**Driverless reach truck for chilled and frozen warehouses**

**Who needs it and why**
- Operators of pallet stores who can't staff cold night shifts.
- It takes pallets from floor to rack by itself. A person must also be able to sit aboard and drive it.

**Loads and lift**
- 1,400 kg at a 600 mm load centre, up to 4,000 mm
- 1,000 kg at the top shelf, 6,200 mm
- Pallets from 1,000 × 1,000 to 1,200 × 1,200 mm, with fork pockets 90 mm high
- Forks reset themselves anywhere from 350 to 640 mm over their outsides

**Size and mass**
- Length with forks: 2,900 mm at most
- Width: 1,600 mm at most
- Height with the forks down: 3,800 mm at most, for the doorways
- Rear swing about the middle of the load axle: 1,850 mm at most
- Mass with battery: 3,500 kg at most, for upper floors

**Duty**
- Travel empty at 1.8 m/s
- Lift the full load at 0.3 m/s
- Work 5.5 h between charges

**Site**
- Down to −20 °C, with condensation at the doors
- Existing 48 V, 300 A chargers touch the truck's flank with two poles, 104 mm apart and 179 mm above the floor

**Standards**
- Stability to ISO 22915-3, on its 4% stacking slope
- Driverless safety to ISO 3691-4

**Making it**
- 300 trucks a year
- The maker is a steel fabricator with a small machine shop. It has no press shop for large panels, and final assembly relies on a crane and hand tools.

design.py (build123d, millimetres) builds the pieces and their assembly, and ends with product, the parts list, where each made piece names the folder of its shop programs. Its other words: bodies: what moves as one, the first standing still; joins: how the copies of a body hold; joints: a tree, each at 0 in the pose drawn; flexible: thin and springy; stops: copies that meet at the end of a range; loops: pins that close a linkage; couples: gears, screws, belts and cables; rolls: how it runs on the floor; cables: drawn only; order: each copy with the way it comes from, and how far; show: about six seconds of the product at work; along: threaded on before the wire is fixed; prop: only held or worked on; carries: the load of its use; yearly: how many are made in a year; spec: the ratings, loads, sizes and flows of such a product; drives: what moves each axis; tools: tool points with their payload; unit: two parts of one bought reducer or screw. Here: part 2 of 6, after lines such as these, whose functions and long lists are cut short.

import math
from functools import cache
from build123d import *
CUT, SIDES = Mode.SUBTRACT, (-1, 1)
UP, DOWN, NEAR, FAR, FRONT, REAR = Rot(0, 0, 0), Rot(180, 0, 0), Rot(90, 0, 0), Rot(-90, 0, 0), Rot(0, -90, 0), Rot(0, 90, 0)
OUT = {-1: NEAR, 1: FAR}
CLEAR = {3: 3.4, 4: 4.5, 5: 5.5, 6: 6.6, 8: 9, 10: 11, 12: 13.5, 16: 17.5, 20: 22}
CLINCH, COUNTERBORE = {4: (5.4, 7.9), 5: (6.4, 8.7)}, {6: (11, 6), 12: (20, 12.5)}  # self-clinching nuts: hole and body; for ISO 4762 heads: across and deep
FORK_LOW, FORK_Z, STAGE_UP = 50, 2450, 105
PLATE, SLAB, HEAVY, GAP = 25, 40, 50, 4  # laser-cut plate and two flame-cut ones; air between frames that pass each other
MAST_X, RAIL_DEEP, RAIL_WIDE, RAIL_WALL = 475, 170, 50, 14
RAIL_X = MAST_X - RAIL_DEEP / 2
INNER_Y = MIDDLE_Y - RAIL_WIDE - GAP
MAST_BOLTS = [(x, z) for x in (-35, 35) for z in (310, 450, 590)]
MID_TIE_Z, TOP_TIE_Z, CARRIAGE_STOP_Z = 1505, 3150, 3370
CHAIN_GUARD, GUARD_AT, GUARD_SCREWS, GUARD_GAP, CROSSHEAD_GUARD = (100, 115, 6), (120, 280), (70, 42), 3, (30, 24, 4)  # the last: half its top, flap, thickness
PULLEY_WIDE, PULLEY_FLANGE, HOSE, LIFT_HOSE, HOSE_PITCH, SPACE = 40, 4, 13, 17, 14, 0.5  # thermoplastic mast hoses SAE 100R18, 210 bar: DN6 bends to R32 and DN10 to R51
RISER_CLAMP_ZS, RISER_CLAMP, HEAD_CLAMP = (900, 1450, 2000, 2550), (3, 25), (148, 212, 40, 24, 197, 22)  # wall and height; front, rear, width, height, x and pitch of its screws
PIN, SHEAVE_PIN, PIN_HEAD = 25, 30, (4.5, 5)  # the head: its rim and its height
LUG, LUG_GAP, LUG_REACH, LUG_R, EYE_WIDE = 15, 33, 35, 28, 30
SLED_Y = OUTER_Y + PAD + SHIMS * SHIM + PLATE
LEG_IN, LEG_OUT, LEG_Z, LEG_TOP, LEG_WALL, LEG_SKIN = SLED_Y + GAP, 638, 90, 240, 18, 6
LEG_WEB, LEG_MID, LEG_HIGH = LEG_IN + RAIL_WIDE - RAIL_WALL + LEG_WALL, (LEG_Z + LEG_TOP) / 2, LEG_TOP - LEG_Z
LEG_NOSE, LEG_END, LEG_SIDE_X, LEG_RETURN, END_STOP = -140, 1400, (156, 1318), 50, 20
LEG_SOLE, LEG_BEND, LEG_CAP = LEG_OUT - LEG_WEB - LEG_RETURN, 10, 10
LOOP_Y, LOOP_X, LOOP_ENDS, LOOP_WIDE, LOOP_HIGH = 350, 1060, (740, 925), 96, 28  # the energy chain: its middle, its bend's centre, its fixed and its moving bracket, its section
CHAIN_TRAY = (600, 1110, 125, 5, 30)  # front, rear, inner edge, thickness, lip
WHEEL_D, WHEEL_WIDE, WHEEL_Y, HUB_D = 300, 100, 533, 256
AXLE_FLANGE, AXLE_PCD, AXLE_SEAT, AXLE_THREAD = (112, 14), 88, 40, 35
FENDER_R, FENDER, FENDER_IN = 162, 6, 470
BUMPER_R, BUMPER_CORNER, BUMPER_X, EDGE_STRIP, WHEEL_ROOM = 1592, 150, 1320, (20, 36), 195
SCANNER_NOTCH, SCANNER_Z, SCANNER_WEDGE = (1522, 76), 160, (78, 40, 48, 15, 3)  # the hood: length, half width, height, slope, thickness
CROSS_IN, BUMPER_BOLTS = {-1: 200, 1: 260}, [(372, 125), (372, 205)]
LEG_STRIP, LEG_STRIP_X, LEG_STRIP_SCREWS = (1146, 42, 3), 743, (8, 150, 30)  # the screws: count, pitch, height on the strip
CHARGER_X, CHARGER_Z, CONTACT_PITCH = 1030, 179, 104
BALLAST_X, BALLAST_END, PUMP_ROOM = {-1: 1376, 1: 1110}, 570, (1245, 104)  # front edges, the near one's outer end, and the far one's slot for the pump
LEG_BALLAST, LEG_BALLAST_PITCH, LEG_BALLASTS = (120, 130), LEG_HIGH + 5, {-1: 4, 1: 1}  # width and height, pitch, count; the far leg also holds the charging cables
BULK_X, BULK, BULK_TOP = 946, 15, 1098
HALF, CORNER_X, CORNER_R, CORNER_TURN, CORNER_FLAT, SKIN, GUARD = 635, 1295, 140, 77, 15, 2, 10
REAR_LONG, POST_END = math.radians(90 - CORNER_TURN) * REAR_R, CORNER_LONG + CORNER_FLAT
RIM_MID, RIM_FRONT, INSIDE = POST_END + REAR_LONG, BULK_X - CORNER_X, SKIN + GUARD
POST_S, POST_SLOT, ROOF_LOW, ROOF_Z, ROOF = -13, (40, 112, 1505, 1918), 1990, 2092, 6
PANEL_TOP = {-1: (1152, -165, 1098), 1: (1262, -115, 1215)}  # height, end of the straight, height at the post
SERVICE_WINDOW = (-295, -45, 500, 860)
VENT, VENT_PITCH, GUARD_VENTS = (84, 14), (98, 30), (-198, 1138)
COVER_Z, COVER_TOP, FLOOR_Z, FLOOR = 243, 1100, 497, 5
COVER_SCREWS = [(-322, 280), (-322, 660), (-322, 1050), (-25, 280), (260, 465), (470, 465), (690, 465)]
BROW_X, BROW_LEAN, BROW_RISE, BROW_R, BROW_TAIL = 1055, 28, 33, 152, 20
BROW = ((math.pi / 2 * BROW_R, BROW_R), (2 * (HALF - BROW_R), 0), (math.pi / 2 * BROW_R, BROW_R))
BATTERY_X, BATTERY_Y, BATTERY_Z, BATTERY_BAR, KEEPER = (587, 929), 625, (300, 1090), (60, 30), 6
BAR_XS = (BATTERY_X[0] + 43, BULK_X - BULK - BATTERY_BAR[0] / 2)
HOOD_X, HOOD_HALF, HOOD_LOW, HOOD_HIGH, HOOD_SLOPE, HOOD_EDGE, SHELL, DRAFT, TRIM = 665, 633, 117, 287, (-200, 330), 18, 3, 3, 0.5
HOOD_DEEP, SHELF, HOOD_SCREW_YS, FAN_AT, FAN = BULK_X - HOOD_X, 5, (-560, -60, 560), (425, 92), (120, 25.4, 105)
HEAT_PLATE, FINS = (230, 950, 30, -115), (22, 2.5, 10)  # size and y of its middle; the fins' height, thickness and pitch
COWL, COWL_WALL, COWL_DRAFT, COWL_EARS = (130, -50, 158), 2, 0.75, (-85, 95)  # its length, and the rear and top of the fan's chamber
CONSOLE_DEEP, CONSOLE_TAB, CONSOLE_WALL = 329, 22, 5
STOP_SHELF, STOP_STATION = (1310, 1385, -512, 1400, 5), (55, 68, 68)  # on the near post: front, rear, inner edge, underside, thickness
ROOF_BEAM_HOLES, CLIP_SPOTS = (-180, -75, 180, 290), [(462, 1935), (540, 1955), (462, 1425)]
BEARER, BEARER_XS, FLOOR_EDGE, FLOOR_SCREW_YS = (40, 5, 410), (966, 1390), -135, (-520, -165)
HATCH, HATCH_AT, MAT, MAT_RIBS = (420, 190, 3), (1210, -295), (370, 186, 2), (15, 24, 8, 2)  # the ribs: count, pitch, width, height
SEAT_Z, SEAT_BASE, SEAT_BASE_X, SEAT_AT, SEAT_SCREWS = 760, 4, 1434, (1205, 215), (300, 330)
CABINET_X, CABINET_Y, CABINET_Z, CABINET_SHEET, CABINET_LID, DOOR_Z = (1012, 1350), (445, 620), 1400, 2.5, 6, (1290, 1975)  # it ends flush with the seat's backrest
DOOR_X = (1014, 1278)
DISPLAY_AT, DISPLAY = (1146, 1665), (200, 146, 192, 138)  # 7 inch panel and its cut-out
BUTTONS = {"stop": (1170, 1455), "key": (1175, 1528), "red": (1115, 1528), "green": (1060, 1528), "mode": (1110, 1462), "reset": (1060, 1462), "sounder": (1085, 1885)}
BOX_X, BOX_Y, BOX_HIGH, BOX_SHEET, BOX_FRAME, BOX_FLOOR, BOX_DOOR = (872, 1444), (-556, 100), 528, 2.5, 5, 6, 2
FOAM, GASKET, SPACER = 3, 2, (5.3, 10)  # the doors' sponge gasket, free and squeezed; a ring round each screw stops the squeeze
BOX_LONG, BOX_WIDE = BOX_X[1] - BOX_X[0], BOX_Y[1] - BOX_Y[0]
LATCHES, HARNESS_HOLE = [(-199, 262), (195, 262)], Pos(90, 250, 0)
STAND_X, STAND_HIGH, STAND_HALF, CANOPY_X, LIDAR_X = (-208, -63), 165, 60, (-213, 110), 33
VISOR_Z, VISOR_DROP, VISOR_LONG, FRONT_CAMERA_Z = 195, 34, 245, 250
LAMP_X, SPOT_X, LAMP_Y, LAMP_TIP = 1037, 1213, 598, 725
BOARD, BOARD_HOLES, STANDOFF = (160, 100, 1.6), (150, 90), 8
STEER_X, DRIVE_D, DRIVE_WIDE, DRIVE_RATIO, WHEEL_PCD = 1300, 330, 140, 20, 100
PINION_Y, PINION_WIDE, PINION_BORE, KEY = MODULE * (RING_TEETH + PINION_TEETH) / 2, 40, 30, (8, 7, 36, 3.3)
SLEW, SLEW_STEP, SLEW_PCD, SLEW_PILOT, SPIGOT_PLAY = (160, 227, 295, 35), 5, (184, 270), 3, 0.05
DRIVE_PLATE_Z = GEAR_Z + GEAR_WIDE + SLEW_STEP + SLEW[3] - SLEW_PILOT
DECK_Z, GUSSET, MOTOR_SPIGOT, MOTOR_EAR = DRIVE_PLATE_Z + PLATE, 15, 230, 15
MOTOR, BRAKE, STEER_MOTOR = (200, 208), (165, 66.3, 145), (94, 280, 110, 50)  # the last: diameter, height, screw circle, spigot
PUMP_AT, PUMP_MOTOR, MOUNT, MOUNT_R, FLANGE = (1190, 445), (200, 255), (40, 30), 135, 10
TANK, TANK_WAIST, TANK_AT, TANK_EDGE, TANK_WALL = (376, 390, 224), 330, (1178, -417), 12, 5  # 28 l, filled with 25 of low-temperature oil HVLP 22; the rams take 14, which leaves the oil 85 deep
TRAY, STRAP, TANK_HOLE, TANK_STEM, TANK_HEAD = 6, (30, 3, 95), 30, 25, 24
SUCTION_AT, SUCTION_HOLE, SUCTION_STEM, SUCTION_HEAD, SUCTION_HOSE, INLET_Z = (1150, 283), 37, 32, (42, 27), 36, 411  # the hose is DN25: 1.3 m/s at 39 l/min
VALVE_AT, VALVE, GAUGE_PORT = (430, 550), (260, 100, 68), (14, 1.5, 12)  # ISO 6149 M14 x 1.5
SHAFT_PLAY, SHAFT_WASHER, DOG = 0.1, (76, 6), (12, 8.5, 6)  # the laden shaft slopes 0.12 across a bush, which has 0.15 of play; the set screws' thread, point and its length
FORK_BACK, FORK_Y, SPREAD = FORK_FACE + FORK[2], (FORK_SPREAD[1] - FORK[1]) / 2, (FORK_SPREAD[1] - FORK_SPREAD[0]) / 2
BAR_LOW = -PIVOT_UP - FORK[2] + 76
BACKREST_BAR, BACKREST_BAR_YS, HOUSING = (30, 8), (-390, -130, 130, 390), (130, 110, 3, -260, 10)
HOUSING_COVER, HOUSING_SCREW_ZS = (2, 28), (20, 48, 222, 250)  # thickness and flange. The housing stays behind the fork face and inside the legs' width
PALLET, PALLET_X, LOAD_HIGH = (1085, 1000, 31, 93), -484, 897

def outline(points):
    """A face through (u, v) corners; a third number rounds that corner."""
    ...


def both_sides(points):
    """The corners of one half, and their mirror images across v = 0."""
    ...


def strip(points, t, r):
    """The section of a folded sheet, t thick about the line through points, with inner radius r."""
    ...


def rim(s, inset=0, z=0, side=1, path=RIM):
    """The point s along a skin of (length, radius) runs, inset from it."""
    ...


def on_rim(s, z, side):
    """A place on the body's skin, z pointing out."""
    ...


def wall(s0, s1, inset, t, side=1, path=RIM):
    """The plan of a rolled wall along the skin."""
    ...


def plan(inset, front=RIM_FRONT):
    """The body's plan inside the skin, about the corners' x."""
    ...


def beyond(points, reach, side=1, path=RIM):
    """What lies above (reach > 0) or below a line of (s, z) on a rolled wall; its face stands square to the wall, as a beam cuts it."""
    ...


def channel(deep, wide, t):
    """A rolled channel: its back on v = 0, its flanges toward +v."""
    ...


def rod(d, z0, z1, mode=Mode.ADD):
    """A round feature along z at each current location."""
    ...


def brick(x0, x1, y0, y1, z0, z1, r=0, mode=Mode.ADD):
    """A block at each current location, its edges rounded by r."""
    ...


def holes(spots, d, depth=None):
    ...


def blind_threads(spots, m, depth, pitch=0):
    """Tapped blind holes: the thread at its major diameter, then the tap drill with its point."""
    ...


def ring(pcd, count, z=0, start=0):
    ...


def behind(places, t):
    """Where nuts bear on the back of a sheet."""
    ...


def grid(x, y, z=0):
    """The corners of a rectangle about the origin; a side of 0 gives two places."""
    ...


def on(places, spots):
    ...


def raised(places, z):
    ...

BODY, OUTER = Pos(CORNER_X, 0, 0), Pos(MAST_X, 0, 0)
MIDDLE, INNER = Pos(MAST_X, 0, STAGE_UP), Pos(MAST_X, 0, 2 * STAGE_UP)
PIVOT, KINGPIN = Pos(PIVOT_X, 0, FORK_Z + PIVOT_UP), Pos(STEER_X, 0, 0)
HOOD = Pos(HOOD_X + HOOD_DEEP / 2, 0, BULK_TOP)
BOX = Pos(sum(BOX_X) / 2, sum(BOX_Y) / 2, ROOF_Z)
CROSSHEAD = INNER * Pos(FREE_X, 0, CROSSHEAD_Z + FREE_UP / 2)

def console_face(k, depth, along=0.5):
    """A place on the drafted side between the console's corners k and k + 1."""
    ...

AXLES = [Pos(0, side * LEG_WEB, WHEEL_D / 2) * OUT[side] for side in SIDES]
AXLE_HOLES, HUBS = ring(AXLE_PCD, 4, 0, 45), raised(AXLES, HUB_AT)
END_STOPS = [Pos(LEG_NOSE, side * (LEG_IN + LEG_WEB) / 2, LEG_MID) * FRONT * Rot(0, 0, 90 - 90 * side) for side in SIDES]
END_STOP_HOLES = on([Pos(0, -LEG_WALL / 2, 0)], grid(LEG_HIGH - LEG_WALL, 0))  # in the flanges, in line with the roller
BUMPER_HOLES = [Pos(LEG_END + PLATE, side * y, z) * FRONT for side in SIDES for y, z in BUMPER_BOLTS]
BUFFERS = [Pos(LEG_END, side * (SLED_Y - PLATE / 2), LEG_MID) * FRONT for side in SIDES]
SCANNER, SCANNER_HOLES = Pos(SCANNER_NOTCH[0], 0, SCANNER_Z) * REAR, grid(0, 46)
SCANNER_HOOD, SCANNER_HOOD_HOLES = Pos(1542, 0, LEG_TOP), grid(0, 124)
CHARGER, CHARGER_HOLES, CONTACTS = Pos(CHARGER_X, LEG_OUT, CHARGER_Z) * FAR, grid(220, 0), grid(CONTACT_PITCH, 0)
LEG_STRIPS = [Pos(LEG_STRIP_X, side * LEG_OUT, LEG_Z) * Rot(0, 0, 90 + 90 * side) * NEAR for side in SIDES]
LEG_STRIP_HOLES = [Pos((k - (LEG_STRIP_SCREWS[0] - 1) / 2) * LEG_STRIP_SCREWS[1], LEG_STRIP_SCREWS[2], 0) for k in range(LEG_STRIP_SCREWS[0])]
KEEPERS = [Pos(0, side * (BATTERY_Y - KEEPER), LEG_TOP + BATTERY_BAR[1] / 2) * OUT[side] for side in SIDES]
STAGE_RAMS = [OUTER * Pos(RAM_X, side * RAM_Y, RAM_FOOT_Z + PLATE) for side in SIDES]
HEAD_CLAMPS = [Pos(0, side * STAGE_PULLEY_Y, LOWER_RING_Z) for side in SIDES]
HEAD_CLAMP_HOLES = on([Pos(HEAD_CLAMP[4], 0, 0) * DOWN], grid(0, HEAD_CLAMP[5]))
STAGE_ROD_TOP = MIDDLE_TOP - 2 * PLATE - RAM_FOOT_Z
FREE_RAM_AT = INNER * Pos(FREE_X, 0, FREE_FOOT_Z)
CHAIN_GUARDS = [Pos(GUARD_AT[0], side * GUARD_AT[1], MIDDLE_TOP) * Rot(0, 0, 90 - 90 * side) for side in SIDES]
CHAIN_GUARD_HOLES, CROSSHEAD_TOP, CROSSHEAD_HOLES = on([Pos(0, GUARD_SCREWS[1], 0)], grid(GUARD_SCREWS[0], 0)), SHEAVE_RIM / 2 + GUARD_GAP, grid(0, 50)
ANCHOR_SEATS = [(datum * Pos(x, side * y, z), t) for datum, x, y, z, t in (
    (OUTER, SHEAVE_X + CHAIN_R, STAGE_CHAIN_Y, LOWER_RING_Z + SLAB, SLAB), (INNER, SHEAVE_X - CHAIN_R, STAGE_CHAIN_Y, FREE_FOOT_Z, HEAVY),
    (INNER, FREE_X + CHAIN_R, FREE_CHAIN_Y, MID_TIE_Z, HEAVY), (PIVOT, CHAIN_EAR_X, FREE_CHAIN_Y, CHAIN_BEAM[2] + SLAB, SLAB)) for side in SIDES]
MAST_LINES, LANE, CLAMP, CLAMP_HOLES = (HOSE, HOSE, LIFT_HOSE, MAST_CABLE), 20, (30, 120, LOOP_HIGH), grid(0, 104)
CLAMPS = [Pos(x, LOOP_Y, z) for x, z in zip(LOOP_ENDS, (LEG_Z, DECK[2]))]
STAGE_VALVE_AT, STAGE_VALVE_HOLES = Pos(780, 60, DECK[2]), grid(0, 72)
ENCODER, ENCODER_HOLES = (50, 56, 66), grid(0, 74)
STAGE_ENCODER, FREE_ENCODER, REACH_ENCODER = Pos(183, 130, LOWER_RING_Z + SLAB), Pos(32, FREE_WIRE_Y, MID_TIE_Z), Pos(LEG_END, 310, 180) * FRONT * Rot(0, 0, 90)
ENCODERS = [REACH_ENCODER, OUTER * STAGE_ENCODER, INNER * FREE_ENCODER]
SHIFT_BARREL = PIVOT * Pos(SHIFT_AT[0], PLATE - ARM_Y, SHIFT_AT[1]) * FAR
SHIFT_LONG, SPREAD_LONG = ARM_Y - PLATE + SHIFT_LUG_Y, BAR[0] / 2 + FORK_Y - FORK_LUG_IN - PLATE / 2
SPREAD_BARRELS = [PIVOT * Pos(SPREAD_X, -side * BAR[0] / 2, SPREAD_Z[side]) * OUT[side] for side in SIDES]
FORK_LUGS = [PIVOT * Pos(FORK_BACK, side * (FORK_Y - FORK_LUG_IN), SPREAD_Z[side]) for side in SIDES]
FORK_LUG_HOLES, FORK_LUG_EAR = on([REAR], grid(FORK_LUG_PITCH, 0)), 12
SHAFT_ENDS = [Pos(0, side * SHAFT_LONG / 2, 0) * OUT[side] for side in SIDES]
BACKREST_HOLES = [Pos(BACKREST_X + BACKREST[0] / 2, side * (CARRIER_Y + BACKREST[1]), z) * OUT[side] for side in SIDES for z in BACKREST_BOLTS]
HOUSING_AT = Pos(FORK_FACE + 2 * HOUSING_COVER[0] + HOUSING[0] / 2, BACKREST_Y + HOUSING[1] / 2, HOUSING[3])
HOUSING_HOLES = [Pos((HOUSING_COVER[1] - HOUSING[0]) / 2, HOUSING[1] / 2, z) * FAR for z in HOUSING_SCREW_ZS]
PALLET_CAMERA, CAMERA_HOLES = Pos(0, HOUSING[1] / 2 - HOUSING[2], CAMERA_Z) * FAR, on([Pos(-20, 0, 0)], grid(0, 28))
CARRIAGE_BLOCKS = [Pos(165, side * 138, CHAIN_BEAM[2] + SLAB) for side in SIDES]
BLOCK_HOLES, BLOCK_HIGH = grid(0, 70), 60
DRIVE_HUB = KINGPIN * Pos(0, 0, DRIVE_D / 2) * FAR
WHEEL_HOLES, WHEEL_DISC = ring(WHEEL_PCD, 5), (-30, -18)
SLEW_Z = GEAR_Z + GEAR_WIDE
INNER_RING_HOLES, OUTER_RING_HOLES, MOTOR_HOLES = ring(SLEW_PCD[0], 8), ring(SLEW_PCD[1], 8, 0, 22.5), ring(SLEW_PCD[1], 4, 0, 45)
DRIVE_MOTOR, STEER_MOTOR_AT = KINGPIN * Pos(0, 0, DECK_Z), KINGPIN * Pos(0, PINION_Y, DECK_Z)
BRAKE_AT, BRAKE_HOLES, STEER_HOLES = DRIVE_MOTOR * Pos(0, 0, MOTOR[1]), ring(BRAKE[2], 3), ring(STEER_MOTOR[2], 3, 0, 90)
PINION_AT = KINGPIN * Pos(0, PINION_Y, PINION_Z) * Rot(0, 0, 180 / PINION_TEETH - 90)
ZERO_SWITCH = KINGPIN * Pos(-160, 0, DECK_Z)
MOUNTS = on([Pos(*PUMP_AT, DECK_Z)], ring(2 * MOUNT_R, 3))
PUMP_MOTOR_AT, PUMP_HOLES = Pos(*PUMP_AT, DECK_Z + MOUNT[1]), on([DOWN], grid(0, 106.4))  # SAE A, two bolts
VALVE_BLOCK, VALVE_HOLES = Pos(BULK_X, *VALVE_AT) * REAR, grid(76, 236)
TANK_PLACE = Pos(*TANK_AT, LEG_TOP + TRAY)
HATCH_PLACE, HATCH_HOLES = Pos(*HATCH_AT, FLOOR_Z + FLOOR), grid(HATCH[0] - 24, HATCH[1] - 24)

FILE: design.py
STRAPS, STRAP_HOLES = on([TANK_PLACE], grid(2 * STRAP[2], 0)), grid(0, TANK_WAIST + 36)

HOOD_FRONT = Pos(-HOOD_DEEP / 2, 0, 0) * Rot(0, DRAFT, 0)
HOOD_HOLES = [HOOD_FRONT * Pos(0, y, 32) * FRONT for y in HOOD_SCREW_YS]
FAN_PLACE, FAN_HOLES = HOOD_FRONT * Pos(SHELL + SHELF, *FAN_AT) * REAR, grid(FAN[2], FAN[2])
HEAT_PLATE_AT = HOOD * Pos(5, HEAT_PLATE[3], SHELF)
HEAT_PLATE_HOLES = grid(200, 690)
COWL_AT, COWL_HOLES = HOOD * Pos(0, HEAT_PLATE[3] + HEAT_PLATE[1] / 2, SHELF), [Pos(x, COWL[0] + 9, 0) for x in COWL_EARS]
FAN_LEAD = Pos(-116, 0, 57) * NEAR
# Units on flanged bases: length, width and height of the case, and where it stands. Their screws fall between the fins
EAR = 4
POWER_UNITS = {name: (size, Pos(x, y, HEAT_PLATE[2])) for name, size, x, y in (
    ("Converter", (124, 80, 50), 0, -415), ("Steering inverter", (104, 110, 55), 0, -275), ("Drive inverter", (144, 170, 70), -10, -90), ("Pump inverter", (164, 200, 85), -10, 140),
    ("Contactor", (60, 60, 85), 20, 315), ("Main fuse", (36, 70, 36), 20, 420), ("Fuse block", (40, 70, 45), -80, -275), ("Control fuse", (30, 50, 45), -70, 405),
    ("Pre-charge unit", (40, 50, 45), -70, 310), ("Branch fuses", (36, 80, 35), 90, -415))}
RACK = BOX * Pos(0, 40, BOX_FLOOR)
RACK_SIZE, RACK_SHEET, RACK_HOLES = (490, 450), 5, on([Pos(0, 35, 0)], grid(400, 0))
RACK_UNITS = {"Computer": ((210, 130, 70), Pos(-120, 0, 360) * NEAR), "Safety controller": ((140, 100, 90), Pos(135, 0, 375) * NEAR), "Network switch": ((50, 100, 80), Pos(190, 0, 200) * NEAR),
              "Radio": ((70, 90, 35), Pos(90, 0, 200) * NEAR), "Heater": ((120, 40, 45), Pos(-130, 0, 70) * NEAR)}
BOARD_AT, BOARD_SPOTS = Pos(-100, -STANDOFF, 195) * NEAR, grid(*BOARD_HOLES)
VEHICLE_CONTROLLER = ((160, 200, 50), Pos(1146, CABINET_Y[0] + CABINET_SHEET, 1760) * FAR)
LOAD_SWITCH = ((40, 50, 30), Pos(FORK_BACK, 0, BAR_LOW + 40) * FRONT)  # on the lower fork bar, between the forks and behind their face
PEDAL, PEDALS = (70, 120, 45), [Pos(x, -480, FLOOR_Z + FLOOR) for x in (1080, 1190, 1300)]


def ears(size):
    """The screw holes in a unit's base."""
    return grid(size[0] - 24 if size[0] > 100 else 0, size[1] + 18)


def unit_holes(units):
    return [place * spot for size, place in units for spot in ears(size)]


PEDAL_UNITS = [(PEDAL, place) for place in PEDALS]
BEARERS = [Pos(x, FLOOR_EDGE - BEARER[2] / 2, DECK_Z + BEARER[0] / 2) for x in BEARER_XS]
FLOOR_HOLES = [Pos(x, y, FLOOR_Z + FLOOR) for y in FLOOR_SCREW_YS for x in BEARER_XS]
LEDGE_LONG, LEDGE_Y = 350, HALF - INSIDE - BEARER[0] / 2
TUBE_PLUGS = on(BEARERS, [Pos(0, side * BEARER[2] / 2, 0) * OUT[side] for side in SIDES]) + [Pos(BULK_X + LEDGE_LONG, LEDGE_Y, SEAT_Z - SEAT_BASE - BEARER[0] / 2) * REAR]
LEDGE_HOLES = [Pos(x, LEDGE_Y, SEAT_Z) for x in (1100, 1260)]
SEAT, SEAT_HOLES = Pos(*SEAT_AT, SEAT_Z), grid(*SEAT_SCREWS)
CONSOLE_AT = Pos(BULK_X, 0, 0)
CONSOLE_HOLES = [console_face(k, CONSOLE_TAB, along) for k, along in ((2, 0.8), (4, 0.3), (5, 0.72))]
CONSOLE_UNITS = [console_face(1, 98, 0.55), console_face(1, 288, 0.55), console_face(2, 205, 0.52), console_face(2, 62, 0.36)]  # display, control lever, steering wheel, gauge
STOP_AT, STOP_HOLES = Pos(1348, -551, STOP_SHELF[3] + STOP_SHELF[4]), grid(0, 44)
STATION_FACE, STATION_GLAND = Pos(-STOP_STATION[0] / 2, 0, STOP_STATION[2] / 2) * FRONT, Pos(12, 0, STOP_STATION[2])
CABINET_TOP = ROOF_Z - ROOF
CABINET_HOLES = [Pos(x, y, 0) for x in (CABINET_X[0] + 40, CABINET_X[1] - 50) for y in (CABINET_Y[0] + 40, CABINET_Y[1] - 70)]
DOOR_Y = CABINET_Y[1] + CABINET_SHEET
CLIP_HOLES = [Pos(CABINET_X[1], y, z) * REAR for y, z in CLIP_SPOTS]  # their screws hold the cable clips inside
DOOR_HOLES = [Pos(x, DOOR_Y, z) * FAR for x in (DOOR_X[0] + 14, DOOR_X[1] - 12) for z in (1425, 1785, 1955)]
DISPLAY_PLACE, DISPLAY_HOLES = Pos(DISPLAY_AT[0], DOOR_Y, DISPLAY_AT[1]) * FAR, grid(150, DISPLAY[1] + 12)
PANEL = {name: Pos(x, DOOR_Y, z) * FAR for name, (x, z) in BUTTONS.items()} | {"cab stop": Pos(CABINET_X[1], CABINET_Y[0] + 40, 1470) * REAR}
BOX_ENDS = [Pos(0, side * BOX_WIDE / 2, BOX_HIGH / 2) * OUT[side] for side in SIDES]
BOX_END_HOLES, BOX_HOLES = grid(BOX_LONG - 34, BOX_HIGH - 38), grid(380, 500)
LATCH_SPOTS = [Pos(x, z - BOX_HIGH / 2, 0) for x, z in LATCHES]
LATCH_PLACES = on([BOX * BOX_ENDS[0] * Pos(0, 0, GASKET + BOX_DOOR)], [spot * Rot(0, 0, turn) for spot, turn in zip(LATCH_SPOTS, (180, 0))])
STAND_AT, LIDAR_AT = Pos(sum(STAND_X) / 2, 0, BOX_HIGH), Pos(LIDAR_X, 0, BOX_HIGH)
STAND_SHEET, CANOPY_SHEET, STAND_HOLES, CANOPY_HOLES, LIDAR_HOLES = 5, 3, grid(110, 2 * STAND_HALF + 44), grid(100, 60, STAND_HIGH), ring(90, 3)
BEACON = Pos(-18, -STAND_HALF, 95) * NEAR
FRONT_CAMERA = Pos(-BOX_LONG / 2, 0, FRONT_CAMERA_Z) * FRONT
ANTENNA_AT, ANTENNA = Pos(200, 230, BOX_HIGH), (54, 12)  # on the box's far corner, under the lidar's plane: diameter and height
VISOR_AT, VISOR_SHEET, VISOR_HOLES = Pos(BOX_LONG / 2, 0, VISOR_Z), 5, on([Pos(0, 0, 45) * REAR], grid(0, 70))
VISOR_SLOPE = Pos(VISOR_SHEET / 2, 0, 0) * Rot(0, VISOR_DROP, 0)
REAR_LIDAR, REAR_LIDAR_HOLES = VISOR_SLOPE * Pos(150, 0, -VISOR_SHEET / 2) * DOWN, grid(0, 50)
LAMPS = [Pos(LAMP_X, side * LAMP_Y, ROOF_Z) * Rot(0, 0, 90 - 90 * side) for side in SIDES]
SPOTS = [Pos(SPOT_X, side * LAMP_Y, ROOF_Z) * Rot(0, 0, 90 - 90 * side) for side in SIDES]
LAMP_HOLES, LAMP_FOOT = grid(76, 0), 5
LOAD = Pos(PALLET_X, 0, FORK_Z)
STRAP_XS, CARTON_SPLITS, LOAD_STRAP = (-236, 214), (54, -91), (25, 1.5)
CARTON_HIGH = LOAD_HIGH / 2
SHAFT_ENCODER, SHAFT_ENCODER_HOLES = BRAKE_AT * Pos(0, 0, BRAKE[1]), grid(74, 0)
# Panel-mounted parts, and the thickness that their nuts clamp
PANEL_PARTS = [(place, CABINET_SHEET) for place in PANEL.values()] + [(place, CONSOLE_WALL) for place in on([CONSOLE_AT], CONSOLE_UNITS)] + [(BOX * STAND_AT * BEACON, STAND_SHEET),
    (BOX * FRONT_CAMERA, BOX_SHEET), (BOX * ANTENNA_AT, BOX_SHEET)]
PANEL_NUTS = [place * Pos(0, 0, -t) * DOWN * Rot(0, 0, 15) for place, t in PANEL_PARTS]
WASHER, WASHERS = (5.3, 15, 1), on([HOOD], HOOD_HOLES) + on([CONSOLE_AT], CONSOLE_HOLES)  # ISO 7093
# Grommets in the holes that cables pass: hole, length, and the places of their flanges
LAMP_CABLES = [place * Pos(55, -14, -ROOF) * DOWN for place in (LAMPS[0], SPOTS[0])]
VISOR_CABLE, BACK_CABLE, HOUSING_CABLE, RACK_CABLE = VISOR_AT * Pos(0, 0, -50) * REAR, Pos(0, BOX_HIGH / 2 - 60, 0), Pos(HOUSING[0] / 2, 0, 110) * REAR, Pos(140, 0, 70) * NEAR
LEG_CABLES = on([Pos(CHARGER_X, LEG_WEB + 60, LEG_TOP)], CONTACTS)
FLOOR_CABLE, CABINET_CABLE, LID_CABLE = Pos(1005, -590, FLOOR_Z + FLOOR), Pos(1285, CABINET_Y[0], 2035) * NEAR, Pos(1110, 555, 0)
GROMMETS = {
    "Small grommet": (16, 6, [BOX * LIDAR_AT * Pos(0, 0, -BOX_SHEET) * DOWN, BOX * STAND_AT, BOX * VISOR_CABLE, BOX * BOX_ENDS[1] * BACK_CABLE * Pos(0, 0, GASKET + BOX_DOOR),
        *LAMP_CABLES, PIVOT * HOUSING_AT * HOUSING_CABLE]),
    "Medium grommet": (30, 7, [LEG_CABLES[0], FLOOR_CABLE, LEG_CABLES[1]]),
    "Large grommet": (50, 12, [LID_CABLE * Pos(0, 0, CABINET_Z) * DOWN, BOX * HARNESS_HOLE * Pos(0, 0, -ROOF) * DOWN, RACK * RACK_CABLE, CABINET_CABLE])}
SMALL_HOLE, MEDIUM_HOLE, LARGE_HOLE = (hole for hole, *_ in GROMMETS.values())

# Screws and nuts: standard, thread, length, and the places of their bearing faces. From M8 up screws are class 10.9; all are set with medium threadlocker
FASTENERS = {
    "Axle screw": ("ISO4762", 12, 30, raised(on(AXLES, AXLE_HOLES), AXLE_FLANGE[1])),
    "End stop screw": ("ISO4762", 10, 40, raised(on(END_STOPS, END_STOP_HOLES), END_STOP)),
    "Bumper screw": ("ISO4762", 20, 60, raised(BUMPER_HOLES, PLATE)),
    "Scanner screw": ("ISO4762", 5, 60, raised(on([SCANNER], SCANNER_HOLES), 50)),
    "Scanner hood screw": ("ISO7380", 6, 12, raised(on([SCANNER_HOOD], SCANNER_HOOD_HOLES), SCANNER_WEDGE[4])),
    "Leg strip screw": ("ISO7380", 5, 10, raised(on(LEG_STRIPS, LEG_STRIP_HOLES), LEG_STRIP[2])),
    "Charger screw": ("ISO7380", 6, 16, raised(on([CHARGER], CHARGER_HOLES), 8)),
    "Keeper screw": ("ISO7380", 10, 25, on(KEEPERS, [Pos(x, 0, KEEPER) for x in BAR_XS])),
    "Wheel bolt": ("ISO4762", 12, 25, raised(on([DRIVE_HUB], WHEEL_HOLES), WHEEL_DISC[1])),
    "Gear screw": ("ISO4762", 10, 60, raised(on([KINGPIN], INNER_RING_HOLES), SLEW_Z + SLEW[3] - 11)),
    "Slewing ring screw": ("ISO4762", 10, 45, on([DRIVE_MOTOR], OUTER_RING_HOLES)),
    "Drive motor screw": ("ISO4762", 12, 35, raised(on([DRIVE_MOTOR], MOTOR_HOLES), MOTOR_EAR)),
    "Brake screw": ("ISO4762", 8, 80, raised(on([BRAKE_AT], BRAKE_HOLES), BRAKE[1])),
    "Shaft encoder screw": ("ISO7380", 4, 10, raised(on([SHAFT_ENCODER], SHAFT_ENCODER_HOLES), EAR)),
    "Steering motor screw": ("ISO4762", 8, 25, raised(on([STEER_MOTOR_AT], STEER_HOLES), FLANGE)),
    "Pinion screw": ("ISO4762", 8, 20, [PINION_AT * Pos(0, 0, -3) * DOWN]),
    "Pump screw": ("ISO4762", 10, 30, raised(on([PUMP_MOTOR_AT], PUMP_HOLES), 14)),
    "Mount screw": ("ISO4762", 8, 20, raised(MOUNTS, MOUNT[1] + FLANGE)),
    "Valve screw": ("ISO4762", 8, 80, raised(on([VALVE_BLOCK], VALVE_HOLES), VALVE[2])),
    "Strap screw": ("ISO4762", 5, 8, raised(on(STRAPS, STRAP_HOLES), STRAP[1])),
    "Heat plate screw": ("ISO4762", 5, 35, raised(on([HEAT_PLATE_AT], HEAT_PLATE_HOLES), HEAT_PLATE[2])),
    "Inverter screw": ("ISO4762", 5, 12, raised(on([HEAT_PLATE_AT], unit_holes(POWER_UNITS.values())), EAR)),
    "Fan screw": ("ISO4762", 4, 30, raised(on([HOOD * FAN_PLACE], FAN_HOLES), FAN[1])),
    "Cowl screw": ("ISO7380", 5, 10, raised(on([COWL_AT], COWL_HOLES), EAR)),
    "Station screw": ("ISO7380", 5, 12, on(on([STOP_AT], STOP_HOLES), [Pos(0, 0, -STOP_SHELF[4]) * DOWN])),
    "Clip screw": ("ISO7380", 4, 10, CLIP_HOLES),
    "Hood screw": ("ISO7380", 5, 10, raised(WASHERS[:3], WASHER[2])),
    "Floor screw": ("ISO7380", 5, 16, FLOOR_HOLES[:2] + raised(FLOOR_HOLES[2:], SEAT_BASE) + LEDGE_HOLES),
    "Hatch screw": ("ISO7380", 5, 8, raised(on([HATCH_PLACE], HATCH_HOLES), HATCH[2])),
    "Pedal screw": ("ISO7380", 5, 10, raised(unit_holes(PEDAL_UNITS), EAR)),
    "Seat screw": ("ISO4762", 8, 16, on(on([SEAT], SEAT_HOLES), [Pos(0, 0, -SEAT_BASE) * DOWN])),
    "Console screw": ("ISO7380", 5, 12, raised(WASHERS[3:], WASHER[2])),
    "Cover screw": ("ISO7380", 5, 10, [BODY * on_rim(s, z, side) for side in SIDES for s, z in COVER_SCREWS]),
    "Cabinet screw": ("ISO7380", 6, 12, raised(CABINET_HOLES, ROOF_Z)),
    "Controller screw": ("ISO4762", 5, 10, raised(unit_holes([VEHICLE_CONTROLLER]), EAR)),
    "Door screw": ("ISO7380", 5, 8, DOOR_HOLES),
    "Display screw": ("ISO7380", 4, 12, raised(on([DISPLAY_PLACE], DISPLAY_HOLES), 6)),
    "Box screw": ("ISO4762", 6, 12, on(on([BOX], BOX_HOLES), [Pos(0, 0, -ROOF) * DOWN])),
    "Box door screw": ("ISO7380", 5, 10, raised(on(on([BOX], BOX_ENDS), BOX_END_HOLES), GASKET + BOX_DOOR)),
    "Rack screw": ("ISO4762", 5, 10, raised(on([RACK], RACK_HOLES), RACK_SHEET)),
    "Unit screw": ("ISO4762", 5, 10, raised(on([RACK], unit_holes(RACK_UNITS.values())), EAR)),
    "Board screw": ("ISO4762", 3, 6, raised(on([RACK * BOARD_AT], BOARD_SPOTS), BOARD[2])),
    "Stand screw": ("ISO7380", 5, 10, raised(on([BOX * STAND_AT], STAND_HOLES), STAND_SHEET)),
    "Cabinet nut": ("CLINCH", 5, 0, behind(unit_holes([VEHICLE_CONTROLLER]), CABINET_SHEET) + behind(DOOR_HOLES, 2 * CABINET_SHEET)),
    "Display nut": ("CLINCH", 4, 0, behind(on([DISPLAY_PLACE], DISPLAY_HOLES), CABINET_SHEET)),
    "Box nut": ("CLINCH", 5, 0, behind(on([BOX * STAND_AT], STAND_HOLES) + on([BOX * VISOR_AT], VISOR_HOLES), BOX_SHEET)),
    "Canopy screw": ("ISO7380", 5, 8, raised(on([BOX * STAND_AT], CANOPY_HOLES), CANOPY_SHEET)),
    "Lidar screw": ("ISO4762", 6, 12, on(on([BOX * LIDAR_AT], LIDAR_HOLES), [Pos(0, 0, -BOX_SHEET) * DOWN])),
    "Visor screw": ("ISO7380", 5, 10, raised(on([BOX * VISOR_AT], VISOR_HOLES), VISOR_SHEET)),
    "Rear lidar screw": ("ISO7380", 5, 12, on(on([BOX * VISOR_AT * REAR_LIDAR], REAR_LIDAR_HOLES), [Pos(0, 0, -VISOR_SHEET) * DOWN])),
    "Lamp screw": ("ISO7380", 5, 10, raised(on(LAMPS + SPOTS, LAMP_HOLES), LAMP_FOOT)),
    "Encoder screw": ("ISO4762", 5, 12, raised(on(ENCODERS, ENCODER_HOLES), EAR)),
    "Clamp screw": ("ISO4762", 6, 30, raised(on(CLAMPS, CLAMP_HOLES) + on([STAGE_VALVE_AT], STAGE_VALVE_HOLES), LOOP_HIGH - COUNTERBORE[6][1])),
    "Head clamp screw": ("ISO4762", 6, 35, raised(on(on([OUTER], HEAD_CLAMPS), HEAD_CLAMP_HOLES), HEAD_CLAMP[3])),
    "Mast screw": ("ISO4762", 12, 30, [Pos(RAIL_X + x, side * (SLED_Y - COUNTERBORE[12][1]), z) * OUT[side] for side in SIDES for x, z in MAST_BOLTS]),
    "Chain guard screw": ("ISO4762", 8, 20, raised(on(on([MIDDLE], CHAIN_GUARDS), CHAIN_GUARD_HOLES), CHAIN_GUARD[2]) + raised(on([CROSSHEAD], CROSSHEAD_HOLES), CROSSHEAD_TOP + CROSSHEAD_GUARD[2])),
    "Carriage stop screw": ("ISO4762", 12, 12, [INNER * Pos(RAIL_X - MAST_X, side * (INNER_Y - RAIL_WALL), CARRIAGE_STOP_Z) * OUT[-side] for side in SIDES]),
    "Ram foot nut": ("ISO7040", 20, 0, on(STAGE_RAMS, [Pos(0, 0, -PLATE) * DOWN]) + [FREE_RAM_AT * Pos(0, 0, -HEAVY) * DOWN]),
    "Ram head nut": ("ISO7040", 20, 0, raised(STAGE_RAMS, STAGE_ROD_TOP + PLATE + STAGE_UP)),
    "Anchor lock nut": ("ISO4032", 16, 0, [seat for seat, _ in ANCHOR_SEATS]),
    "Anchor nut": ("ISO4032", 16, 0, [seat * Pos(0, 0, -t) * DOWN for seat, t in ANCHOR_SEATS]),
    "Shaft end screw": ("ISO4762", 12, 25, raised(on([PIVOT], SHAFT_ENDS), SHAFT_WASHER[1])),
    "Shift nut": ("ISO7040", 16, 0, raised([SHIFT_BARREL], SHIFT_LONG + PLATE)),
    "Spread barrel nut": ("ISO7040", 12, 0, on(SPREAD_BARRELS, [Pos(0, 0, -PLATE) * DOWN])),
    "Spread rod nut": ("ISO7040", 12, 0, raised(SPREAD_BARRELS, SPREAD_LONG + PLATE)),
    "Fork lug screw": ("ISO4762", 8, 25, raised(on(FORK_LUGS, FORK_LUG_HOLES), FORK_LUG_EAR)),
    "Backrest screw": ("ISO7380", 10, 30, on([PIVOT], BACKREST_HOLES)),
    "Camera screw": ("ISO7380", 6, 10, raised(on([PIVOT * HOUSING_AT * PALLET_CAMERA], CAMERA_HOLES), HOUSING[2])),
    "Housing screw": ("ISO7380", 4, 6, raised(on([PIVOT * HOUSING_AT], HOUSING_HOLES), HOUSING_COVER[0])),
    "Block screw": ("ISO4762", 6, 70, raised(on(on([PIVOT], CARRIAGE_BLOCKS), BLOCK_HOLES), BLOCK_HIGH)),
    "Load switch screw": ("ISO4762", 5, 12, raised(on([PIVOT], unit_holes([LOAD_SWITCH])), EAR)),
}


# ---- Frame: one weldment

def leg_channel(side):
    """The reach rollers' track; its back lies on y = 0, the load axle at x = 0."""
    with BuildPart() as leg:
        with BuildSketch(Plane((LEG_NOSE, 0, 0), x_dir=(0, 0, side), z_dir=(1, 0, 0))):
            add(channel(LEG_HIGH, LEG_WEB - LEG_IN, LEG_WALL))
        extrude(amount=LEG_END - LEG_NOSE)
        axle = Pos(0, 0, WHEEL_D / 2 - LEG_MID) * FAR
        holes([axle], PIN, LEG_WALL)
        holes(on([axle], AXLE_HOLES), 12, LEG_WALL)
        blind_threads(on([Pos(0, -side * LEG_WEB, -LEG_MID) * END_STOPS[side > 0]], END_STOP_HOLES), 10, 24)
    return leg.part


def make_near_channel():
    return leg_channel(-1)


def make_far_channel():
    return leg_channel(1)


def leg_side(side):
    reach, high = side * (LEG_OUT - LEG_WEB - LEG_SKIN / 2), (LEG_HIGH - LEG_SKIN) / 2
    with BuildPart() as skin:
        extrude(Plane.YZ.offset(LEG_SIDE_X[0]) * strip([(side * LEG_SOLE, -high), (reach, -high), (reach, high), (0, high)], LEG_SKIN, LEG_BEND), LEG_SIDE_X[1] - LEG_SIDE_X[0])
        home = Pos(0, -side * LEG_WEB, -LEG_MID)
        holes(on([home * LEG_STRIPS[side > 0]], LEG_STRIP_HOLES), 5, 10)
        if side > 0:  # the charging contacts and their two cables
            holes(on([home * CHARGER], CHARGER_HOLES), 6, 10)
            holes(on([home * CHARGER], CONTACTS) + on([home], LEG_CABLES), MEDIUM_HOLE, 10)
    return skin.part


def make_near_leg_side():
    return leg_side(-1)


def make_far_leg_side():
    return leg_side(1)


def make_leg_sole():
    """Closes a leg's box from below.."""
    with BuildPart() as sole:
        brick(*LEG_SIDE_X, -LEG_SOLE / 2, LEG_SOLE / 2, 0, LEG_SKIN)
    return sole.part


def make_leg_cap():
    """Welded all round into the mouth of a leg's box, behind the wheel: it leads the wheel's twist into the box.."""
    wide, half = LEG_OUT - LEG_WEB - LEG_SKIN - SPACE, LEG_HIGH / 2 - LEG_SKIN
    with BuildPart() as cap:
        extrude(Plane.YZ * outline([(0, -half), (wide, -half, LEG_BEND), (wide, half - SPACE, LEG_BEND), (0, half - SPACE)]), LEG_CAP / 2, both=True)
    return cap.part


def make_leg_ballast():
    """Cut from the bumper's plate, and welded to a channel's back at the rear of the leg before its box is closed.."""
    with BuildPart() as block:
        with BuildSketch():
            Rectangle(*LEG_BALLAST)
        extrude(amount=LEG_HIGH / 2, both=True)
    return block.part


def make_leg_strip():
    """Takes the scuffs along a leg's lower edge."""
    long, high, t = LEG_STRIP
    with BuildPart() as band:
        with BuildSketch(), Locations((0, high / 2)):
            RectangleRounded(long, high, 4)
        extrude(amount=t)
        holes(LEG_STRIP_HOLES, CLEAR[5])
    return band.part


def make_wheel_hood():
    low = LEG_TOP - WHEEL_D / 2
    with BuildPart() as hood:
        with BuildSketch(Plane.XZ):
            Circle(FENDER_R + FENDER)
            Circle(FENDER_R, mode=CUT)
            Polygon((0, 0), (2 * (foot := math.sqrt(FENDER_R**2 - low**2)), 2 * low), (2 * foot, WHEEL_D), (-2 * foot, WHEEL_D), (-2 * foot, 2 * low), align=None, mode=Mode.INTERSECT)
        extrude(amount=(LEG_OUT - FENDER_IN) / 2, both=True)
    return hood.part


def make_end_stop():
    with BuildPart() as stop:
        with BuildSketch(), Locations((0, 2)):  # flush with the leg's inner edge
            RectangleRounded(LEG_HIGH + 8, LEG_WEB - LEG_IN + 4, 4)
        extrude(amount=END_STOP)
        holes(END_STOP_HOLES, CLEAR[10])
    return stop.part


def cross_plate(side):
    """Closes the rear of a leg."""
    home = Pos(-LEG_END, 0, 0)
    with BuildPart() as plate:
        brick(0, PLATE, *sorted((side * CROSS_IN[side], side * LEG_WEB)), LEG_Z, LEG_TOP)
        holes(on([home], BUMPER_HOLES), CLEAR[20])
        holes(on([home], BUFFERS), 10)
        if side > 0:
            holes(on([home * REACH_ENCODER], ENCODER_HOLES), 5)
    return plate.part


def make_near_cross_plate():
    return cross_plate(-1)

def make_far_cross_plate():
    return cross_plate(1)


def make_lug():
    """One cheek of a cylinder's clevis, about its pin.."""
    with BuildPart() as lug:
        with BuildSketch(Plane.XZ):
            Circle(LUG_R)
            Rectangle(LUG_REACH, 2 * LUG_R, align=(Align.MAX, Align.CENTER))
            Circle(PIN / 2, mode=CUT)
        extrude(amount=LUG / 2, both=True)
    return lug.part


def make_battery_bar():
    with BuildPart() as bar:
        Box(BATTERY_BAR[0], 2 * (BATTERY_Y - KEEPER), BATTERY_BAR[1])
        blind_threads([Pos(0, side * (BATTERY_Y - KEEPER), 0) * OUT[side] for side in SIDES], 10, 24)
    return bar.part


def make_chain_tray():
    """Welded under the far channel."""
    x0, x1, y, t, lip = CHAIN_TRAY
    with BuildPart() as tray:
        extrude(Plane.YZ.offset(x0) * strip([(y, lip), (y, -t / 2), (LEG_WEB - LEG_SKIN, -t / 2)], t, t), x1 - x0)
        holes(on([Pos(0, 0, -LEG_Z) * CLAMPS[0]], CLAMP_HOLES), 6)
    return tray.part


def make_battery_keeper():
    with BuildPart() as keeper:
        with BuildSketch(Plane.XZ):
            with Locations((sum(BATTERY_X) / 2, (BATTERY_Z[0] - LEG_TOP) / 2 - 1)):
                RectangleRounded(BATTERY_X[1] - BATTERY_X[0], BATTERY_Z[0] - LEG_TOP - 4, 3)
            with Locations(*[(x, BATTERY_BAR[1] / 2) for x in BAR_XS]):
                Circle(CLEAR[10] / 2, mode=CUT)
        extrude(amount=KEEPER / 2, both=True)
    return keeper.part


def make_bulkhead():
    """Between battery and cab; its rear face is x = 0."""
    with BuildPart() as plate:
        brick(-BULK, 0, 5 - HALF, HALF - 5, LEG_TOP, BULK_TOP)
        holes(on([Pos(-BULK_X, 0, 0) * VALVE_BLOCK], VALVE_HOLES), 8)
    return plate.part


def make_gusset():
    """Carries the drive plate.."""
    long, high = LEG_END + PLATE - BULK_X, DRIVE_PLATE_Z - LEG_TOP
    with BuildPart() as gusset:
        with BuildSketch(Plane.XZ):
            Rectangle(long, high, align=Align.MIN)
            with Locations((85, high / 2 + 15)):
                RectangleRounded(110, 90, 25, mode=CUT)  # for hoses
            with Locations((SUCTION_AT[0] - BULK_X, SUCTION_AT[1] - LEG_TOP)):  # the suction line passes one gusset low and the other high
                Circle(SUCTION_HEAD[0] / 2 + 2, mode=CUT)
            with Locations((PUMP_AT[0] - BULK_X, high)):
                RectangleRounded(SUCTION_HOSE + 20, 2 * (DRIVE_PLATE_Z - INLET_Z) + SUCTION_HOSE + 10, 20, mode=CUT)
        extrude(amount=GUSSET / 2, both=True)
    return gusset.part


def ballast(side):
    """Cut from the bumper's plate, and welded into a rear corner.."""
    front, inner, outer = BALLAST_X[side], CROSS_IN[side] + GUSSET, HALF if side > 0 else BALLAST_END
    with BuildPart() as block:
        with BuildSketch():
            add(Pos(CORNER_X, 0) * plan(INSIDE + 3))
            add(outline([(x, side * y) for x, y in ((front, inner), (BUMPER_R, inner), (BUMPER_R, outer), (front, outer))]), mode=Mode.INTERSECT)
            if side > 0:
                with Locations((front, PUMP_AT[1])):
                    RectangleRounded(2 * (PUMP_ROOM[0] - front), PUMP_ROOM[1], 15, mode=CUT)
        extrude(amount=LEG_HIGH, dir=(0, 0, 1))
    return block.part


def make_near_ballast():
    return ballast(-1)


def make_far_ballast():
    return ballast(1)


def make_drive_plate():
    """Carries slewing ring, motors and pump."""
    home, edge = Pos(-STEER_X, 0, -DECK_Z), -CROSS_IN[-1] - GUSSET
    with BuildPart() as plate:
        with BuildSketch():
            add(Pos(CORNER_X - STEER_X, 0) * plan(INSIDE))
            with Locations((0, edge - 60)):
                Rectangle(2 * HALF, HALF, align=(Align.CENTER, Align.MAX), mode=CUT)
            with Locations((TANK_AT[0] - STEER_X, edge)):
                RectangleRounded(TANK[0] + 6, HALF, 10, align=(Align.CENTER, Align.MAX), mode=CUT)  # for the tank
            with Locations((BULK_X + 80 - STEER_X, VALVE_AT[0] + 5)):
                RectangleRounded(100, 300, 25, mode=CUT)  # for hoses
            with Locations((PUMP_AT[0] - STEER_X, PUMP_AT[1])):
                Circle(88, mode=CUT)
            Circle(MOTOR_SPIGOT / 2, mode=CUT)
            with Locations((0, PINION_Y)):
                Circle(STEER_MOTOR[3] / 2, mode=CUT)
        extrude(amount=PLATE)
        rod(SLEW[2], 0, SLEW_PILOT, CUT)
        holes(OUTER_RING_HOLES, CLEAR[10])
        holes([*MOTOR_HOLES, home * ZERO_SWITCH], 12)
        holes(on([home * STEER_MOTOR_AT], STEER_HOLES) + on([home], MOUNTS), 8)
    return plate.part


def make_tank_tray():
    """Its lips and two straps hold the tank.."""
    x, inside = (TANK[0] + TRAY) / 2 + 0.5, -CROSS_IN[-1] - GUSSET - TANK_AT[1]
    with BuildPart() as tray:
        extrude(Plane.XZ.offset(100) * strip([(-x, 50), (-x, -TRAY / 2), (x, -TRAY / 2), (x, 50)], TRAY, TRAY), -100 - inside)
        brick(-STRAP[2] - 25, STRAP[2] + 25, -inside, 0, -TRAY, 0)
        holes(on(grid(2 * STRAP[2], 0), STRAP_HOLES), 5)
    return tray.part


def guard_side(side):
    """Side wall, corner post and roof rail in one rolled plate."""
    top, straight, low = PANEL_TOP[side]
    lean = (ROOF_Z - ROOF_LOW) * math.tan(math.radians(BROW_LEAN))
    nose, (x0, x1, z0, z1) = BROW_X - CORNER_X, SERVICE_WINDOW
    with BuildPart() as slot:
        extrude(Pos(0, 0, POST_SLOT[2]) * wall(*POST_SLOT[:2], 0, 2 * GUARD, side), POST_SLOT[3] - POST_SLOT[2])
        fillet([e for e in slot.edges().filter_by(GeomType.LINE) if abs(e.length - 2 * GUARD) < 0.01], 12)
    with BuildPart() as guard:
        extrude(Pos(0, 0, LEG_TOP) * wall(RIM_FRONT, POST_END, SKIN, GUARD, side), ROOF_Z - LEG_TOP)
        with BuildSketch(Plane.XZ):
            with BuildLine():
                Polyline((straight, top), (RIM_FRONT - 5, top), (RIM_FRONT - 5, ROOF_Z), (nose - lean, ROOF_Z), (nose, ROOF_LOW), (POST_S - 45, ROOF_LOW))
                RadiusArc((POST_S - 45, ROOF_LOW), (POST_S, ROOF_LOW - 45), 45)
                Line((POST_S, ROOF_LOW - 45), (POST_S, low))
                TangentArc((straight, top), (POST_S, low), tangent=(1, 0))
            make_face()
            add(outline([(x0, z0, 40), (x1, z0, 40), (x1, z1, 40), (x0, z1, 40)]))
            if side > 0:
                with Locations(GUARD_VENTS), GridLocations(*VENT_PITCH, 2, 2):
                    SlotOverall(*VENT)
        extrude(amount=HALF, both=True, mode=CUT)
        add(slot.part, mode=CUT)
        holes([on_rim(s, z, side) for s, z in COVER_SCREWS if s < 0], 5, 2 * GUARD)
    return guard.part


def make_near_guard():
    return guard_side(-1)


def make_far_guard():
    return guard_side(1)


def make_stop_shelf():
    """Welded into the near post, for the emergency stop of that side."""
    x0, x1, y, z, t = STOP_SHELF
    with BuildPart() as shelf:
        with BuildSketch():
            add(Pos(CORNER_X, 0) * plan(INSIDE))
            add(outline([(x0, y, 6), (x1, y, 6), (x1, -HALF), (x0, -HALF)]), mode=Mode.INTERSECT)
        extrude(amount=t, dir=(0, 0, 1))
        holes(on([Pos(0, 0, -z) * STOP_AT], STOP_HOLES), CLEAR[5])
    return shelf.part


def make_sill():
    with BuildPart() as sill:
        extrude(wall(POST_END, 2 * RIM_MID - POST_END, SKIN, GUARD), FLOOR_Z - DRIVE_PLATE_Z)
        holes([on_rim(s, z - DRIVE_PLATE_Z, side) for side in SIDES for s, z in COVER_SCREWS if s > 0], 5, 2 * GUARD)
    return sill.part


def make_roof_beam():
    with BuildPart() as beam:
        extrude(wall(POST_END, 2 * RIM_MID - POST_END, SKIN, GUARD), ROOF_Z - ROOF_LOW)
        holes([on_rim(RIM_MID - y, ROOF_Z - ROOF_LOW - 18, 1) for y in ROOF_BEAM_HOLES], CLEAR[6], 2 * GUARD)
    return beam.part


def make_brow():
    """The roof's front band, which leans forward; z runs along its lean."""
    long, high = sum(length for length, _ in BROW), (ROOF_Z - ROOF_LOW) / math.cos(math.radians(BROW_LEAN))
    marks = [-BROW_TAIL - 5 + k * (long + 2 * BROW_TAIL + 10) / 80 for k in range(81)]
    edge = [(s, (rim(s, SKIN, path=BROW).X + BROW_TAIL) * math.tan(math.radians(BROW_RISE))) for s in marks]
    with BuildPart() as brow:
        extrude(Pos(0, 0, -10) * wall(-BROW_TAIL, long + BROW_TAIL, SKIN, GUARD, path=BROW), 3 * high)
        add(beyond(edge, -3 * high, path=BROW), mode=CUT)
        add(beyond([(s, z + high) for s, z in edge], 3 * high, path=BROW), mode=CUT)
    return brow.part


def make_roof_plate():
    lean, home = math.radians(BROW_LEAN), Pos(-CORNER_X, 0, -ROOF_Z)
    front = BROW_X - CORNER_X - (BROW_R - INSIDE + BROW_TAIL) / math.cos(lean) - (CABINET_TOP - ROOF_LOW) * math.tan(lean)
    with BuildPart() as roof:
        with BuildSketch() as flat:
            add(plan(INSIDE, front))
            fillet(flat.vertices().group_by(Axis.X)[0], 162)
            with Locations((-90, 225)), GridLocations(112, 0, 5, 1):
                RectangleRounded(82, 180, 12, mode=CUT)  # the driver looks up through these
            with Locations((-370, 425)):
                RectangleRounded(110, 160, 12, mode=CUT)
        extrude(amount=ROOF)
        holes(on([home], CABINET_HOLES) + on([home * BOX], BOX_HOLES), CLEAR[6], 3000)
        holes([home * BOX * HARNESS_HOLE], LARGE_HOLE)
        holes(on(on([home], LAMPS + SPOTS), LAMP_HOLES), 5)
        holes(on([home], LAMP_CABLES), SMALL_HOLE)
    return roof.part


def square_tube(long):
    size, t, _ = BEARER
    with BuildPart() as tube:
        with BuildSketch(Plane.XZ):
            RectangleRounded(size, size, 1.5 * t)
            RectangleRounded(size - 2 * t, size - 2 * t, 0.5 * t, mode=CUT)
        extrude(amount=long / 2, both=True)
    return tube.part


def make_floor_bearer():
    with BuildPart() as bearer:
        add(square_tube(BEARER[2]))
        holes([Pos(0, y - FLOOR_EDGE + BEARER[2] / 2, BEARER[0] / 2) for y in FLOOR_SCREW_YS], 5, 10)
    return bearer.part


def make_seat_ledge():
    with BuildPart() as ledge:
        add(square_tube(LEDGE_LONG))
        holes([Pos(0, spot.position.X - BULK_X - LEDGE_LONG / 2, BEARER[0] / 2) for spot in LEDGE_HOLES], 5, 10)
    return ledge.part


def make_console_tab():
    with BuildPart() as tab:
        brick(0.4 - CONSOLE_TAB, 18, -20, 20, -SHELF, 0)
        Hole(5 / 2)
    return tab.part


def grille():
    """The slots before the fan."""
    with BuildSketch() as slots:
        for y in range(-45, 46, 15):
            with Locations((0, y)):
                SlotOverall(2 * round(math.sqrt((FAN[0] / 2 - 4) ** 2 - y**2)), 9)
    return slots.sketch


def make_shelf():
    """Over the battery, under the hood: it carries the inverters, and the fan on its raised lip.."""
    lip = [(HOOD_FRONT * Pos(SHELL + SHELF / 2, 0, z)).position for z in (SHELF / 2, FAN_AT[1] + 70)]
    half = HOOD_HALF - 22
    with BuildPart() as shelf:
        extrude(Plane.XZ * strip([(HOOD_DEEP / 2 - 5, SHELF / 2), (lip[0].X + (SHELF / 2 - lip[0].Z) * math.tan(math.radians(DRAFT)), SHELF / 2), (lip[1].X, lip[1].Z)], SHELF, SHELF), half, both=True)
        with Locations(HOOD_FRONT):
            brick(0, 20, -half, FAN_AT[0] - 70, 50, 200, mode=CUT)
            brick(0, 20, FAN_AT[0] + 70, half, 50, 200, mode=CUT)
        brick(-45, 45, 494, half, -1, 10, mode=CUT)  # the battery's socket slides in here
        with BuildSketch(FAN_PLACE):
            add(grille())
        extrude(amount=-10, mode=CUT)
        holes(on([FAN_PLACE], FAN_HOLES), 4, 10)
        holes(HOOD_HOLES + on([HOOD.inverse() * HEAT_PLATE_AT], HEAT_PLATE_HOLES) + on([HOOD.inverse() * COWL_AT], COWL_HOLES), 5, 12)
    return shelf.part


def bumper_plan(grow):
    """The swept circle about the load axle, rounded into the legs' sides."""
    centre = Vector(math.sqrt((BUMPER_R - BUMPER_CORNER) ** 2 - (LEG_OUT - BUMPER_CORNER) ** 2), LEG_OUT - BUMPER_CORNER)
    touch, wide = centre.normalized() * (BUMPER_R + grow), LEG_OUT + grow
    with BuildSketch() as flat:
        with BuildLine():
            Polyline((BUMPER_X, 0), (BUMPER_X, wide), (centre.X, wide))
            RadiusArc((centre.X, wide), touch, BUMPER_CORNER + grow)
            RadiusArc(touch, (BUMPER_R + grow, 0), BUMPER_R + grow)
            mirror(about=Plane.XZ)
        make_face()
    return flat.sketch


def make_bumper():
    """Solid steel: it is also the counterweight that a lithium battery needs."""
    home = Pos(0, 0, -LEG_Z)
    with BuildPart() as bumper:
        with BuildSketch():
            add(bumper_plan(0))
            add(outline(both_sides([(LEG_END + PLATE, LEG_WEB + 3), (STEER_X, LEG_WEB + 3)])), mode=CUT)
            with Locations((STEER_X, 0)):
                Circle(WHEEL_ROOM, mode=CUT)
            add(outline(both_sides([(BUMPER_R + 5, SCANNER_NOTCH[1] / 2), (SCANNER_NOTCH[0], SCANNER_NOTCH[1] / 2, 5)])), mode=CUT)
        extrude(amount=LEG_HIGH)
        blind_threads(on([home], BUMPER_HOLES), 20, 40)
        blind_threads(on([home * SCANNER], SCANNER_HOLES), 5, 13)
        blind_threads(on([home * SCANNER_HOOD], SCANNER_HOOD_HOLES), 6, 12)
    return bumper.part


def make_scanner_hood():
    """A wedge over the scanner's plug."""
    long, half, high, slope, t = SCANNER_WEDGE
    top = Pos(-36, 0, high) * Rot(0, slope, 0)
    with BuildPart() as hood:
        extrude(top * (Plane.YZ * strip([(-half, -2 * high), (-half, 0), (half, 0), (half, -2 * high)], t, t)), long)
        split(bisect_by=Plane.XY.offset(3 * t))
        extrude(top * (Plane.XZ * strip([(long - 10, 0), (long + 2.5 * t, 0), (long + 2.5 * t, -22)], t, t)), half - 2.5 * t, both=True)
        for side in SIDES:
            extrude(Plane.YZ * strip([(side * half, 4 * t), (side * half, t / 2), (side * (half + 35), t / 2)], t, t), 33, both=True)
        holes(SCANNER_HOOD_HOLES, CLEAR[6])
    return hood.part
